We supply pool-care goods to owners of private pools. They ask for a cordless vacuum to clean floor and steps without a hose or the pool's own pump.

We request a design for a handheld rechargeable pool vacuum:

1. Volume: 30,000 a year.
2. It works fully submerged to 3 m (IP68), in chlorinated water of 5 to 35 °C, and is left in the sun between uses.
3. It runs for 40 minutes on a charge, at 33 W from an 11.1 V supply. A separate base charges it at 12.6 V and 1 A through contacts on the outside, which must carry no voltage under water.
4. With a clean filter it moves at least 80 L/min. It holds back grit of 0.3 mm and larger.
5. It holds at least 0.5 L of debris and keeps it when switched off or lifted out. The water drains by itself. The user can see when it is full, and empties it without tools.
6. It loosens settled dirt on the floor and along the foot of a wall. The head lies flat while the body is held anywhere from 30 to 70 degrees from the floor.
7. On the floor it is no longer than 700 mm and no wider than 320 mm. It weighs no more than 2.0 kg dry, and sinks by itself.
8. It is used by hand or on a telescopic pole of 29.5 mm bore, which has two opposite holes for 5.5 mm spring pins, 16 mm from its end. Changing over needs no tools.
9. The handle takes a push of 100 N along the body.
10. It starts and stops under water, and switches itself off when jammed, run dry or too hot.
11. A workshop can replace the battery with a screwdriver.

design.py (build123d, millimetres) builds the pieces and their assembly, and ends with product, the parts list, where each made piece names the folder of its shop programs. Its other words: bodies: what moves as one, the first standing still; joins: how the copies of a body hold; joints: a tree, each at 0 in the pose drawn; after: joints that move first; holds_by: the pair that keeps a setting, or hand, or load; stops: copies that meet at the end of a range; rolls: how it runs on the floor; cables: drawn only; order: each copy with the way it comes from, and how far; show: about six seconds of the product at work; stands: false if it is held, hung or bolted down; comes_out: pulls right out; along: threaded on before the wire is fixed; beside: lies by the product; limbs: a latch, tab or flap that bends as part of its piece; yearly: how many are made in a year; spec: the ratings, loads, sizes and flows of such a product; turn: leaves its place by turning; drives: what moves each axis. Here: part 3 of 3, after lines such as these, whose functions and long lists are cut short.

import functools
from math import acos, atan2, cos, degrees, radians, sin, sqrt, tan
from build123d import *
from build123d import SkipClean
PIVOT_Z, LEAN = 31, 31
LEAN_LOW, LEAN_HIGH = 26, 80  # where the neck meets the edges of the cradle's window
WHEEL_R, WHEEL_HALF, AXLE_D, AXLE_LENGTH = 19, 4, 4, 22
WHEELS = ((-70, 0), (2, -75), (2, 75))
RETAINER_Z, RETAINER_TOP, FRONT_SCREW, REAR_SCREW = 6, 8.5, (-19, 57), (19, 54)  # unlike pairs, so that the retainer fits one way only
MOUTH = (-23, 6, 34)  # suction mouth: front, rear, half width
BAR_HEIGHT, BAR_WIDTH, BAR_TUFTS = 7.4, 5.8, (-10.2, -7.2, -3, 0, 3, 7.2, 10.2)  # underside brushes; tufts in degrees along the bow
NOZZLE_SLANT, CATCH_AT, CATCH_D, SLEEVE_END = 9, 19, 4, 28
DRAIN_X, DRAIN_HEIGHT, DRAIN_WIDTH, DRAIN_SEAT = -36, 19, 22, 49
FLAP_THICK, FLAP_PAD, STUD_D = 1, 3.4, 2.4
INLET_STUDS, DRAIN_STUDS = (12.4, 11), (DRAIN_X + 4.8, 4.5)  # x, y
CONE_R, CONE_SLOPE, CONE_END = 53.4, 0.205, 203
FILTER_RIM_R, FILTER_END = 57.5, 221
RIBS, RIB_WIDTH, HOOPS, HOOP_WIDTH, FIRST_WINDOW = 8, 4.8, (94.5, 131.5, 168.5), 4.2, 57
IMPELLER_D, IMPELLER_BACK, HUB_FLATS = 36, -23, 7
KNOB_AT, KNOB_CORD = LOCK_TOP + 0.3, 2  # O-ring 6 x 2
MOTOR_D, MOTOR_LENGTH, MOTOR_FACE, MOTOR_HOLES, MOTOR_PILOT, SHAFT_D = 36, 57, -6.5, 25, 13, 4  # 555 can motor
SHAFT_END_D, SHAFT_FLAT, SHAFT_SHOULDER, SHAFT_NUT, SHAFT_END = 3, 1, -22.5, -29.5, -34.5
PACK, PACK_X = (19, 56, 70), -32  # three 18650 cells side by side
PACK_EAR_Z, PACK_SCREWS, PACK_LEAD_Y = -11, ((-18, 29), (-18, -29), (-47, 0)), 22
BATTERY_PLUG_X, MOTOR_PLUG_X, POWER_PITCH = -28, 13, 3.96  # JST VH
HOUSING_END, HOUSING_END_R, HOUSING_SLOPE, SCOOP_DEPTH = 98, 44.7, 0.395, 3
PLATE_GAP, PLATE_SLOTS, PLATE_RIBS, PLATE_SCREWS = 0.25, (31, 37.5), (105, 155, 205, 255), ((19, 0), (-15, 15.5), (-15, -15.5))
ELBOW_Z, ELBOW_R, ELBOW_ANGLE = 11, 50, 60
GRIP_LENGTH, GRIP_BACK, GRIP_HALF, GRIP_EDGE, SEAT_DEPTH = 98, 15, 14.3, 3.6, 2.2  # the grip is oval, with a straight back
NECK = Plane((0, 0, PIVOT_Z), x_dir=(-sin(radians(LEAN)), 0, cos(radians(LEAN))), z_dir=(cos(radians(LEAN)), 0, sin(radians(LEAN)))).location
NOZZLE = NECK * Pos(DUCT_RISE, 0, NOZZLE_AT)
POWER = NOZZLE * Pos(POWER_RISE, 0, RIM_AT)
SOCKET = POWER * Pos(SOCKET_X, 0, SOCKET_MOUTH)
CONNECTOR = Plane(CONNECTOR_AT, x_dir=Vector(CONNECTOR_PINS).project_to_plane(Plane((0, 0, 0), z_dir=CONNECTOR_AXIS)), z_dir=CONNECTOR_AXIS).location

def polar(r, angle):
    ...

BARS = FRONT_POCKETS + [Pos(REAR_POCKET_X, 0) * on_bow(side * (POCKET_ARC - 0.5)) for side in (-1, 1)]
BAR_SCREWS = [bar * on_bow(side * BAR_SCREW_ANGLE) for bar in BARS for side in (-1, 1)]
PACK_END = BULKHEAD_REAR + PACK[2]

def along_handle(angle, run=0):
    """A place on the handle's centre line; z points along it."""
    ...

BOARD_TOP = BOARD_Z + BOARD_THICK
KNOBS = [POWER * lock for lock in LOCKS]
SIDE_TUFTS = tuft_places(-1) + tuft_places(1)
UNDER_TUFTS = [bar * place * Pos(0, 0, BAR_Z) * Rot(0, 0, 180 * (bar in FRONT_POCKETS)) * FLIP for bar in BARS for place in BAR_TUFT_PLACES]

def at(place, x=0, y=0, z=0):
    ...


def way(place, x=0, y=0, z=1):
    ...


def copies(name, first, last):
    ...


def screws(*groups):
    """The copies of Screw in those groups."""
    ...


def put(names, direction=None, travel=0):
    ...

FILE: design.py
def lead(d, colour, *points):
    """A wire in the dry chamber, through points of the power unit."""
    ahead = [Vector(points[min(k + 1, len(points) - 1)]) - Vector(points[max(k - 1, 0)]) for k in range(len(points))]
    return {"d": d, "finish": f"{colour} plastic", "through": [["power unit", at(POWER, *p), way(POWER, *v.normalized())] for p, v in zip(points, ahead)]}


def moulded(folder, material, finish, **more):
    return {"folder": folder, "material": material, "finish": finish, **more}


def bought(name, material, finish, grams, **more):
    return {"bought": name, "material": material, "finish": finish, "grams": grams, **more}


def thread(male, start, end):
    return {"male": male, "d": 3, "pitch": 0.5, "from": list(start), "to": list(end)}


CYAN, PURPLE, GREY, DARK, WHITE = "#1fb5de plastic", "#8c1a80 plastic", "#9a9a9a plastic", "#666666 plastic", "#f2f2f2 plastic"
MOTOR = "DC motor 555, 12 V 33 W, 6500 rpm free, 12.5 A stalled, 4 mm stainless shaft with a flat and M3 end"
REAR, FRONT, UP, DOWN, ACROSS = way(NECK), way(NECK, z=-1), [0, 0, 1], [0, 0, -1], [0, 1, 0]
TUFT_NAMES = copies("Bristle tuft", 1, len(SIDE_TUFTS)) + copies("Floor tuft", 1, len(UNDER_TUFTS))
PER_BRUSH = len(SIDE_TUFTS) // 2
BRUSHES = {"Left brush-1": range(PER_BRUSH), "Right brush-1": range(PER_BRUSH, 2 * PER_BRUSH),
           **{f"Underside brush-{k + 1}": range(2 * PER_BRUSH + k * len(BAR_TUFTS), 2 * PER_BRUSH + (k + 1) * len(BAR_TUFTS)) for k in range(len(BARS))}}
WHEEL_NAMES = ("front wheel", "left wheel", "right wheel")
LOCK_NAMES = ("upper lock", "lower lock")
HANDLE = ["Left handle shell-1", "Right handle shell-1"]
SOLDERED = ["Power switch-1", "Power header-1", "Battery header-1", *copies("Contact pin", 1, 2)]
PLUG_TOP, TAG_TOP = BOARD_TOP + 16.5, MOTOR_FACE + MOTOR_LENGTH + 4.5
INLET_OPEN, DRAIN_OPEN = 80, 40

product = {
    "name": "Handheld rechargeable pool vacuum",
    "yearly": 30000,
    "pieces": {
        "Head plate": moulded("head_plate", "ASA", CYAN),
        "Pivot retainer": moulded("retainer", "ASA", CYAN),
        "Wheel": moulded("wheel", "acetal (POM)", DARK),
        "Axle": {"bought": "ISO2338 4x22", "material": "stainless steel 316", "finish": "stainless steel"},
        "Left brush": moulded("left_brush", "PP", "#777777 plastic"),
        "Right brush": moulded("right_brush", "PP", "#777777 plastic"),
        "Underside brush": moulded("under_brush", "PP", "#777777 plastic"),
        **{name: bought("tuft of nylon brush filament 0.2 x 22", "PA6", "white plastic", 0.15) for name in ("Bristle tuft", "Floor tuft")},
        "Neck": moulded("neck", "ASA", CYAN),
        "Canister": moulded("canister", "ABS", "clear"),  # it is the transparent grade, MABS
        "Drain seat": moulded("drain_seat", "ABS", PURPLE),
        "Drain flap": moulded("drain_flap", "silicone", "#8c1a80 rubber"),
        "Filter cage": moulded("cage", "PP", GREY),
        "Filter mesh": bought("filter mesh, stainless 316 wire cloth 250 micron", "stainless steel 316", "stainless steel", 14),
        "Inlet flap": moulded("inlet_flap", "silicone", "dark grey rubber"),
        "Filter cap": moulded("cap", "PP", GREY),
        "Filter gasket": {"folder": "gasket", "material": "foam", "finish": "grey foam"},  # closed-cell EPDM, self-adhesive
        "Pump guard": moulded("guard", "ASA", PURPLE),
        "Pump cover": moulded("pump_cover", "ASA", "black plastic"),
        "Impeller": moulded("impeller", "PP-GF30", "black plastic"),
        "Impeller hub": {"folder": "hub", "material": "sintered stainless steel", "finish": "stainless steel"},
        "Impeller nut": {"bought": "ISO10511 M3", "material": "stainless steel 316", "finish": "stainless steel"},
        "Chamber cover": moulded("chamber_cover", "ASA", WHITE),
        "Canister O-ring": {"bought": "ORING 146x2.5 50 Shore", "material": "rubber EPDM"},
        "Chamber O-ring": {"bought": "ORING 77x2.5 50 Shore", "material": "rubber EPDM"},
        "Shaft seal": bought("rotary shaft lip seal 4 x 10 x 4, stainless spring, packed with silicone grease", "rubber NBR", "black rubber", 0.5),

        "Motor mount": {"folder": "mount", "material": "aluminium A380", "finish": "black paint"},
        "Mount O-ring": {"bought": "ORING 16x1.5", "material": "rubber EPDM"},
        "Motor can": bought(MOTOR, "steel", "zinc steel", 150, threads=[thread(False, (0, y, 0), (0, y, 4.5)) for y in (-MOTOR_HOLES / 2, MOTOR_HOLES / 2)]),
        "Motor rotor": bought(MOTOR, "stainless steel 316", "stainless steel", 70, threads=[thread(True, (0, 0, SHAFT_NUT - MOTOR_FACE), (0, 0, SHAFT_END - MOTOR_FACE))]),
        "Motor screw": {"bought": "ISO7045 M3x6"},  # set with thread locker
        "Battery pack": bought("Li-ion battery pack 3S1P 18650, 11.1 V 3000 mAh, with protection circuit, thermistor and leads", "PVC", "blue plastic", 154),
        "Battery foam": bought("self-adhesive foam pad 15 x 28 x 3", "foam", "black foam", 0.2),
        "Battery cover": moulded("battery_cover", "PC V0", "black plastic"),
        "Board": {"folder": "board", "material": "FR4", "finish": "green"},
        "Power switch": bought("tactile switch 6 x 6 x 26, 5 N, 12 V 50 mA", "PA6", "black plastic", 0.4),
        "Power header": bought("header JST B2P-VH, 10 A", "PA6", "white plastic", 0.6),
        "Power plug": bought("latching plug JST VHR-2N, 10 A", "PA6", "white plastic", 0.6),
        "Battery header": bought("header JST B3P-VH, 10 A", "PA6", "white plastic", 0.9),
        "Battery plug": bought("latching plug JST VHR-3N, 10 A", "PA6", "white plastic", 0.9),
        "Contact pin": bought("spring-loaded contact pin with flat head, 3 A, 12.5 free, 2.5 stroke, 1 N", "brass C360", "gold", 0.3),
        "Dry chamber": moulded("chamber", "ABS V0", WHITE),
        "Button boot": moulded("boot", "silicone", "#8c1a80 rubber"),
        "Charging contact": {"folder": "contact", "material": "stainless steel 316", "finish": "stainless steel"},
        "Contact O-ring": {"bought": "ORING 3.5x1.5", "material": "rubber EPDM"},
        "Rear housing": moulded("housing", "ASA", WHITE),
        "Housing plate": moulded("housing_plate", "ASA", WHITE),
        "Lock knob": moulded("knob", "acetal (POM)", PURPLE),
        "Knob O-ring": {"bought": "ORING 6x2", "material": "rubber EPDM"},
        "Knob clip": {"bought": "DIN6799 5", "material": "stainless steel 316", "finish": "stainless steel"},
        "Screw": {"bought": "TAPPING 2.9x9.5", "material": "stainless steel 316", "finish": "stainless steel"},
        "Brush screw": {"bought": "TAPPING 2.2x13", "material": "stainless steel 316", "finish": "stainless steel"},
        "Tie screw": {"bought": "TAPPING 3.5x50", "material": "stainless steel 316", "finish": "stainless steel"},
        "Left handle shell": moulded("left_handle", "ASA", DARK),
        "Right handle shell": moulded("right_handle", "ASA", DARK),
        "Latch spring": moulded("latch_spring", "acetal (POM)", PURPLE, flexible=True),
        "Pole connector": moulded("connector", "PP-GF30", DARK),
        "Connector cap": moulded("connector_cap", "PP-GF30", "#808080 plastic"),
        "Pole spring": moulded("pole_spring", "acetal (POM)", PURPLE, flexible=True),
    },
    "bodies": {
        "head": ["Head plate-1"],
        **{name: [f"Wheel-{k + 1}"] for k, name in enumerate(WHEEL_NAMES)},
        "canister": ["Neck-1", "Canister-1", "Drain seat-1", "Drain flap-1", "Filter cage-1", "Filter mesh-1", "Inlet flap-1", "Filter cap-1"],
        "power unit": ["Chamber cover-1", "Pump guard-1", "Filter gasket-1", "Pump cover-1", "Canister O-ring-1", "Chamber O-ring-1", "Motor mount-1", "Mount O-ring-1", "Motor can-1", "Battery pack-1",
                       "Battery foam-1", "Battery cover-1", "Board-1", *SOLDERED, "Power plug-1", "Battery plug-1", "Dry chamber-1", "Button boot-1", "Rear housing-1", "Housing plate-1", *HANDLE, "Latch spring-1",
                       *[f"{name}-{k}" for k in (1, 2) for name in ("Shaft seal", "Motor screw", "Charging contact", "Contact O-ring", "Knob O-ring")],
                       *screws("mount", "battery cover", "board", "chamber", "guard", "plate", "pump cover"), *copies("Tie screw", 1, 4)],
        "impeller": ["Motor rotor-1", "Impeller hub-1", "Impeller-1", "Impeller nut-1"],
        **{name: [f"Lock knob-{k + 1}", f"Knob clip-{k + 1}"] for k, name in enumerate(LOCK_NAMES)},
    },
    "joins": [
        *[[TUFT_NAMES[k], brush, "press"] for brush, tufts in BRUSHES.items() for k in tufts],  # each tuft is folded over a wire staple that bites into its hole
        *[[part, "Head plate-1", "snap"] for part in ("Left brush-1", "Right brush-1", *copies("Axle", 1, 3))],
        ["Neck-1", "Canister-1", "snap"], ["Drain flap-1", "Drain seat-1", "snap"], ["Inlet flap-1", "Filter cage-1", "snap"], ["Filter cap-1", "Filter cage-1", "snap"],
        ["Filter cage-1", "Filter mesh-1", "overmould"], ["Impeller-1", "Impeller hub-1", "overmould"],
        [*HANDLE, "weld"], ["Connector cap-1", "Pole connector-1", "weld"],  # ultrasonic, on energy directors
        ["Drain seat-1", "Canister-1", "glue"],  # UV-curing acrylic, set through the clear wall
        *[[seal, "Motor mount-1", "press"] for seal in copies("Shaft seal", 1, 2)], *[[contact, "Dry chamber-1", "press"] for contact in copies("Charging contact", 1, 2)],
        ["Battery foam-1", "Battery cover-1", "glue"], ["Filter gasket-1", "Pump guard-1", "glue"],
        *[[part, "Board-1", "solder"] for part in SOLDERED],
        ["Power plug-1", "Power header-1", "press"], ["Battery plug-1", "Battery header-1", "press"],  # the plugs latch in their headers
        ["Latch spring-1", HANDLE[0], "snap"], ["Latch spring-1", "Rear housing-1", "snap"], ["Latch spring-2", "Pole connector-1", "snap"], ["Pole spring-1", "Pole connector-1", "snap"],
    ],
    "joints": [
        *[{"name": name, "type": "hinge", "on": "head", "moves": name, "at": [x, y, WHEEL_R], "axis": ACROSS} for name, (x, y) in zip(WHEEL_NAMES, WHEELS)],
        {"name": "pivot", "type": "hinge", "on": "head", "moves": "canister", "at": [0, 0, PIVOT_Z], "axis": [0, -1, 0], "range": [LEAN_LOW - LEAN, LEAN_HIGH - LEAN], "holds_by": "hand"},
        {"name": "open", "type": "slide", "on": "canister", "moves": "power unit", "at": at(POWER), "axis": REAR, "range": [0, 110], "comes_out": True,
         "after": {name: 90 for name in LOCK_NAMES}, "holds_by": "hand"},  # the canister is pulled off the power unit, not the other way round
        {"name": "impeller", "type": "hinge", "on": "power unit", "moves": "impeller", "at": at(POWER, z=IMPELLER_BACK), "axis": REAR},
        *[{"name": name, "type": "hinge", "on": "power unit", "moves": name, "at": at(place, z=KNOB_AT), "axis": way(place), "range": [0, 90],
           "holds_by": [f"Lock knob-{k + 1}", "Canister-1"]} for k, (name, place) in enumerate(zip(LOCK_NAMES, KNOBS))],
    ],
    "stops": [{"joint": "pivot", "at": lean - LEAN, "between": ["Neck-1", "Head plate-1"]} for lean in (LEAN_LOW, LEAN_HIGH)]
    + [{"joint": name, "at": end, "between": [f"Lock knob-{k + 1}", "Chamber cover-1"]} for k, name in enumerate(LOCK_NAMES) for end in (0, 90)],
    "limbs": [
        {"name": "inlet flap", "of": "Inlet flap-1", "box": [[-18, -27, -0.1], [INLET_STUDS[0] - 3, 27, FLAP_PAD + 0.1]], "at": at(NOZZLE, INLET_STUDS[0] - 3, 0, SLEEVE_END + 2 + FLAP_THICK / 2), "axis": way(NOZZLE, 0, 1, 0), "range": [0, INLET_OPEN]},
        {"name": "drain flap", "of": "Drain flap-1", "box": [[DRAIN_X - 9, -10, -2], [DRAIN_STUDS[0] - 2, 10, 0.1]], "at": at(NOZZLE, DRAIN_STUDS[0] - 2, 0, DRAIN_SEAT - FLAP_THICK / 2), "axis": way(NOZZLE, 0, -1, 0), "range": [0, DRAIN_OPEN]},
    ],
    # At 11.1 V and 3 A the motor gives 0.047 N m at 4600 rpm. The vanes give 95 L/min a whirl of 1.5 m/s, 1.3 m of head, of which 0.8 m is left for mesh, ducts and outlets.
    # Its 10.6 W of heat leave through the mount's wet nose and the chamber's wall: the can runs about 25 K over the water.
    "drives": [{"joint": "impeller", "by": ["Motor can-1", "Motor rotor-1"], "rated": 0.047, "peak": 0.165, "speed": 27600}],
    "rolls": {"along": [-1, 0, 0], "wheels": [[name, f"Wheel-{k + 1}"] for k, name in enumerate(WHEEL_NAMES)]},
    # Rails: 11.1 V from the pack, 3 A running and under 10 A at the start, through the 5 A slow fuse F1; 5 V, 10 mA from U1 for the controller U2 and the amplifier U3; 12.6 V, 1 A from the charging base, through D2.
    # Pack: 0.75 mm2 leads to J1, and a third from its thermistor to U2. Motor: switched in its return by Q1, flywheel diode D1, 0.75 mm2 leads from J2.
    # Button: SW1 on the board, read by U2, which starts and stops Q1. U2 cuts off at 9 V, at 55 C in the pack, or when the shunt R7, read by the amplifier U3, shows a jam (4.5 A) or a dry run (under 1.2 A for 30 s).
    # Contacts: the spring pins J3 and J4 press on their tips as the chamber is closed; they have no leads.
    "cables": [
        lead(1.9, "red", (PACK_X - 1.2, PACK_LEAD_Y, PACK_END), (-33, 23, 58), (-33, 23.2, BOARD_TOP), (-30.5, 19, 76), (-28, 13, 84.5), (BATTERY_PLUG_X, 6.5, 86), (BATTERY_PLUG_X, POWER_PITCH, PLUG_TOP)),
        lead(1.9, "black", (PACK_X + 1.2, PACK_LEAD_Y, PACK_END), (-30.6, 24, 58), (-30, 25, BOARD_TOP), (-27, 20.5, 77), (-25, 12, 86), (-26, 4, 88.5), (BATTERY_PLUG_X, 0.5, 86), (BATTERY_PLUG_X, 0, PLUG_TOP)),
        lead(1.1, "white", (PACK_X + 3.4, PACK_LEAD_Y, PACK_END), (-28.4, 24, 58), (-27.4, 25, BOARD_TOP), (-24, 21, 77), (-22.5, 12, 86), (-23.5, 0, 88.5), (-27, -3.5, 86), (BATTERY_PLUG_X, -POWER_PITCH, PLUG_TOP)),
        *[lead(1.9, colour, (0, s * MOTOR_HOLES / 2, TAG_TOP - 1), (2, s * 19, TAG_TOP + 0.5), (4, s * 25.5, BOARD_TOP), (6, s * 23, 75), (10, s * 14, 85), (MOTOR_PLUG_X, s * 4, 86.5),
               (MOTOR_PLUG_X, s * 2, PLUG_TOP)) for s, colour in ((1, "red"), (-1, "blue"))],
    ],
    "order": [
        {"group": "chamber", "steps": [put("Dry chamber-1"), put(copies("Contact O-ring", 1, 2), REAR, 15), put(copies("Charging contact", 1, 2), REAR, 25)]},
        {"group": "motor", "steps": [
            put(["Motor can-1", "Motor rotor-1"]), put("Motor mount-1", FRONT, 95), put(copies("Motor screw", 1, 2), FRONT, 35),
            put("Shaft seal-1", FRONT, 30), put("Shaft seal-2", FRONT, 30), put("Mount O-ring-1", FRONT, 25)]},  # the seals slide on over a fitting sleeve, and stop on the motor's boss
        {"group": "impeller", "steps": [put("Impeller hub-1"), put("Impeller-1", FRONT, 15)]},  # the impeller is not slid on, but moulded round the hub
        {"group": "board", "steps": [put("Board-1"), put(SOLDERED, REAR, 20)]},
        {"group": "battery cover", "steps": [put("Battery cover-1"), put("Battery foam-1", FRONT, 70)]},
        {"group": "guard", "steps": [put("Pump guard-1"), put("Filter gasket-1", FRONT, 35)]},
        *[{"group": name, "steps": [put(f"Lock knob-{k + 1}"), put(f"Knob O-ring-{k + 1}", way(KNOBS[k], z=-1), 20)]} for k, name in enumerate(LOCK_NAMES)],  # the ring passes the clip's groove unsqueezed
        {"group": "power", "steps": [
            put("Chamber cover-1"),
            *[step for k, place in enumerate(KNOBS) for step in (put(f"@{LOCK_NAMES[k]}", way(place), 25), put(f"Knob clip-{k + 1}", REAR, 25))],
            put("Chamber O-ring-1", REAR, 30), put("@motor", REAR, 45), put(screws("mount"), REAR, 85), put("@impeller", FRONT, 20), put("Impeller nut-1", FRONT, 15),
            put("Battery pack-1", REAR, 90), put("@battery cover", REAR, 80), put(screws("battery cover"), REAR, 85),
            put("@board", REAR, 20), put(screws("board"), REAR, 40), put(["Power plug-1", "Battery plug-1"], REAR, 30),
            put("@chamber", REAR, 115), put(screws("chamber"), REAR, 125),  # the chamber is closed in plain view, and leak-tested before the housing goes on
            put("Canister O-ring-1", FRONT, 10), put("Rear housing-1", REAR, 100), put("Pump cover-1", FRONT, 15), put(copies("Tie screw", 1, 4), FRONT, 55), put(screws("pump cover"), FRONT, 15),
            put("@guard", FRONT, 15), put(screws("guard"), FRONT, 65), put("Button boot-1", REAR, 40), put("Housing plate-1", REAR, 110), put(screws("plate"), REAR, 45)]},
        {"group": "filter", "steps": [
            put("Filter mesh-1"), put("Filter cage-1", FRONT, 170),  # the cage is not slid on, but moulded round the mesh
            put("Inlet flap-1", REAR, 200), put("Filter cap-1", REAR, 10)]},
        {"group": "drain", "steps": [put("Drain seat-1"), put("Drain flap-1", FRONT, 40)]},
        {"group": "canister", "steps": [put("Canister-1"), put("@drain", FRONT, 60), put("@filter", REAR, 290)]},
        {"group": "handle", "steps": [put(HANDLE[0]), put("Latch spring-1", ACROSS, 15), put(HANDLE[1], ACROSS, 15)]},
        {"group": "connector", "steps": [put("Pole connector-1"), put("Pole spring-1", way(CONNECTOR, z=-1), 125), put("Latch spring-2", way(CONNECTOR, z=-1), 60), put("Connector cap-1", way(CONNECTOR, z=-1), 10)]},
        *[{"group": brush, "steps": [put(brush), *[put(TUFT_NAMES[k], way((SIDE_TUFTS + UNDER_TUFTS)[k]), 25) for k in tufts]]} for brush, tufts in BRUSHES.items()],
        *[{"group": name, "steps": [put(f"Wheel-{k + 1}"), put(f"Axle-{k + 1}", ACROSS, 25)]} for k, name in enumerate(WHEEL_NAMES)],
        put("Head plate-1"),
        {"put": ["Neck-1"], "turn": {"at": [0, 0, PIVOT_Z], "axis": [0, -1, 0], "angle": LEAN_HIGH - LEAN - 1}, "path": [[0, 0, -26], [polar(-80, LEAN_HIGH - 1)[0], 0, polar(-80, LEAN_HIGH - 1)[1]]]},
        put("Pivot retainer-1", DOWN, 30), put(screws("retainer"), DOWN, 15), *[put(f"@{name}", DOWN, 40) for name in WHEEL_NAMES],
        *[put(f"@{brush}", DOWN if brush.startswith("Under") else UP, 30) for brush in BRUSHES], put(copies("Brush screw", 1, len(BAR_SCREWS)), DOWN, 35),
        put("@canister", REAR, 30), put("@power", REAR, 110),  # both locks are turned open for this step and shut after it
        put("@handle", REAR, 70), put("@connector", UP, 20),
    ],
    "show": [
        {"move": {"impeller": 720, "inlet flap": 70}, "seconds": 0.8},
        {"move": {"roll": 220, "impeller": 2880, "pivot": -4}, "seconds": 1.5, "steady": True},
        {"move": {"roll": 0, "impeller": 5040, "pivot": 45}, "seconds": 1.5, "steady": True},
        {"move": {"pivot": 0, "inlet flap": 0, "drain flap": 35}, "seconds": 0.8},
        {"move": {"upper lock": 90, "lower lock": 90, "drain flap": 0}, "seconds": 0.6},
        {"move": {"open": 100}, "seconds": 1},
    ],
    "stands": False,
    "beside": ["Pole connector-1", "Connector cap-1", "Latch spring-2", "Pole spring-1"],
    "spec": {"grams": 1800,
             "volts": 11.1, "watts": 33, "ip": 68, "run_hours": 0.67,
             "flows": [  # debris from the mouth into the cone; filtered water through the pump; the drain
                 {"of": "water", "bar": 0.08, "in": [(MOUTH[0] + MOUTH[1]) / 2, 0, RETAINER_Z + 1], "out": at(NOZZLE, z=HOOPS[0]), "open": {"inlet flap": INLET_OPEN}, "shut": {"inlet flap": 0}, "bore": 20},
                 {"of": "water", "bar": 0.08, "in": at(NOZZLE, FILTER_RIM_R + 5, 0, CONE_END), "out": at(POWER, -sum(PLATE_SLOTS) / 2, 0, HOUSING_END - 1), "bore": 4},
                 {"of": "water", "bar": 0.03, "in": at(NOZZLE, DRAIN_X, 0, DRAIN_SEAT + 10), "out": at(NOZZLE, DRAIN_X, 0, DRAIN_SEAT - 10), "open": {"drain flap": DRAIN_OPEN}, "shut": {"drain flap": 0}, "bore": 3}],
             "loads": [{"on": HANDLE[0], "newtons": 100, "way": FRONT, "at": at(SOCKET * along_handle(ELBOW_ANGLE, GRIP_LENGTH / 2), GRIP_BACK - 1, 4)},
                       {"in": "Dry chamber-1", "bar": 0.3}]},
}
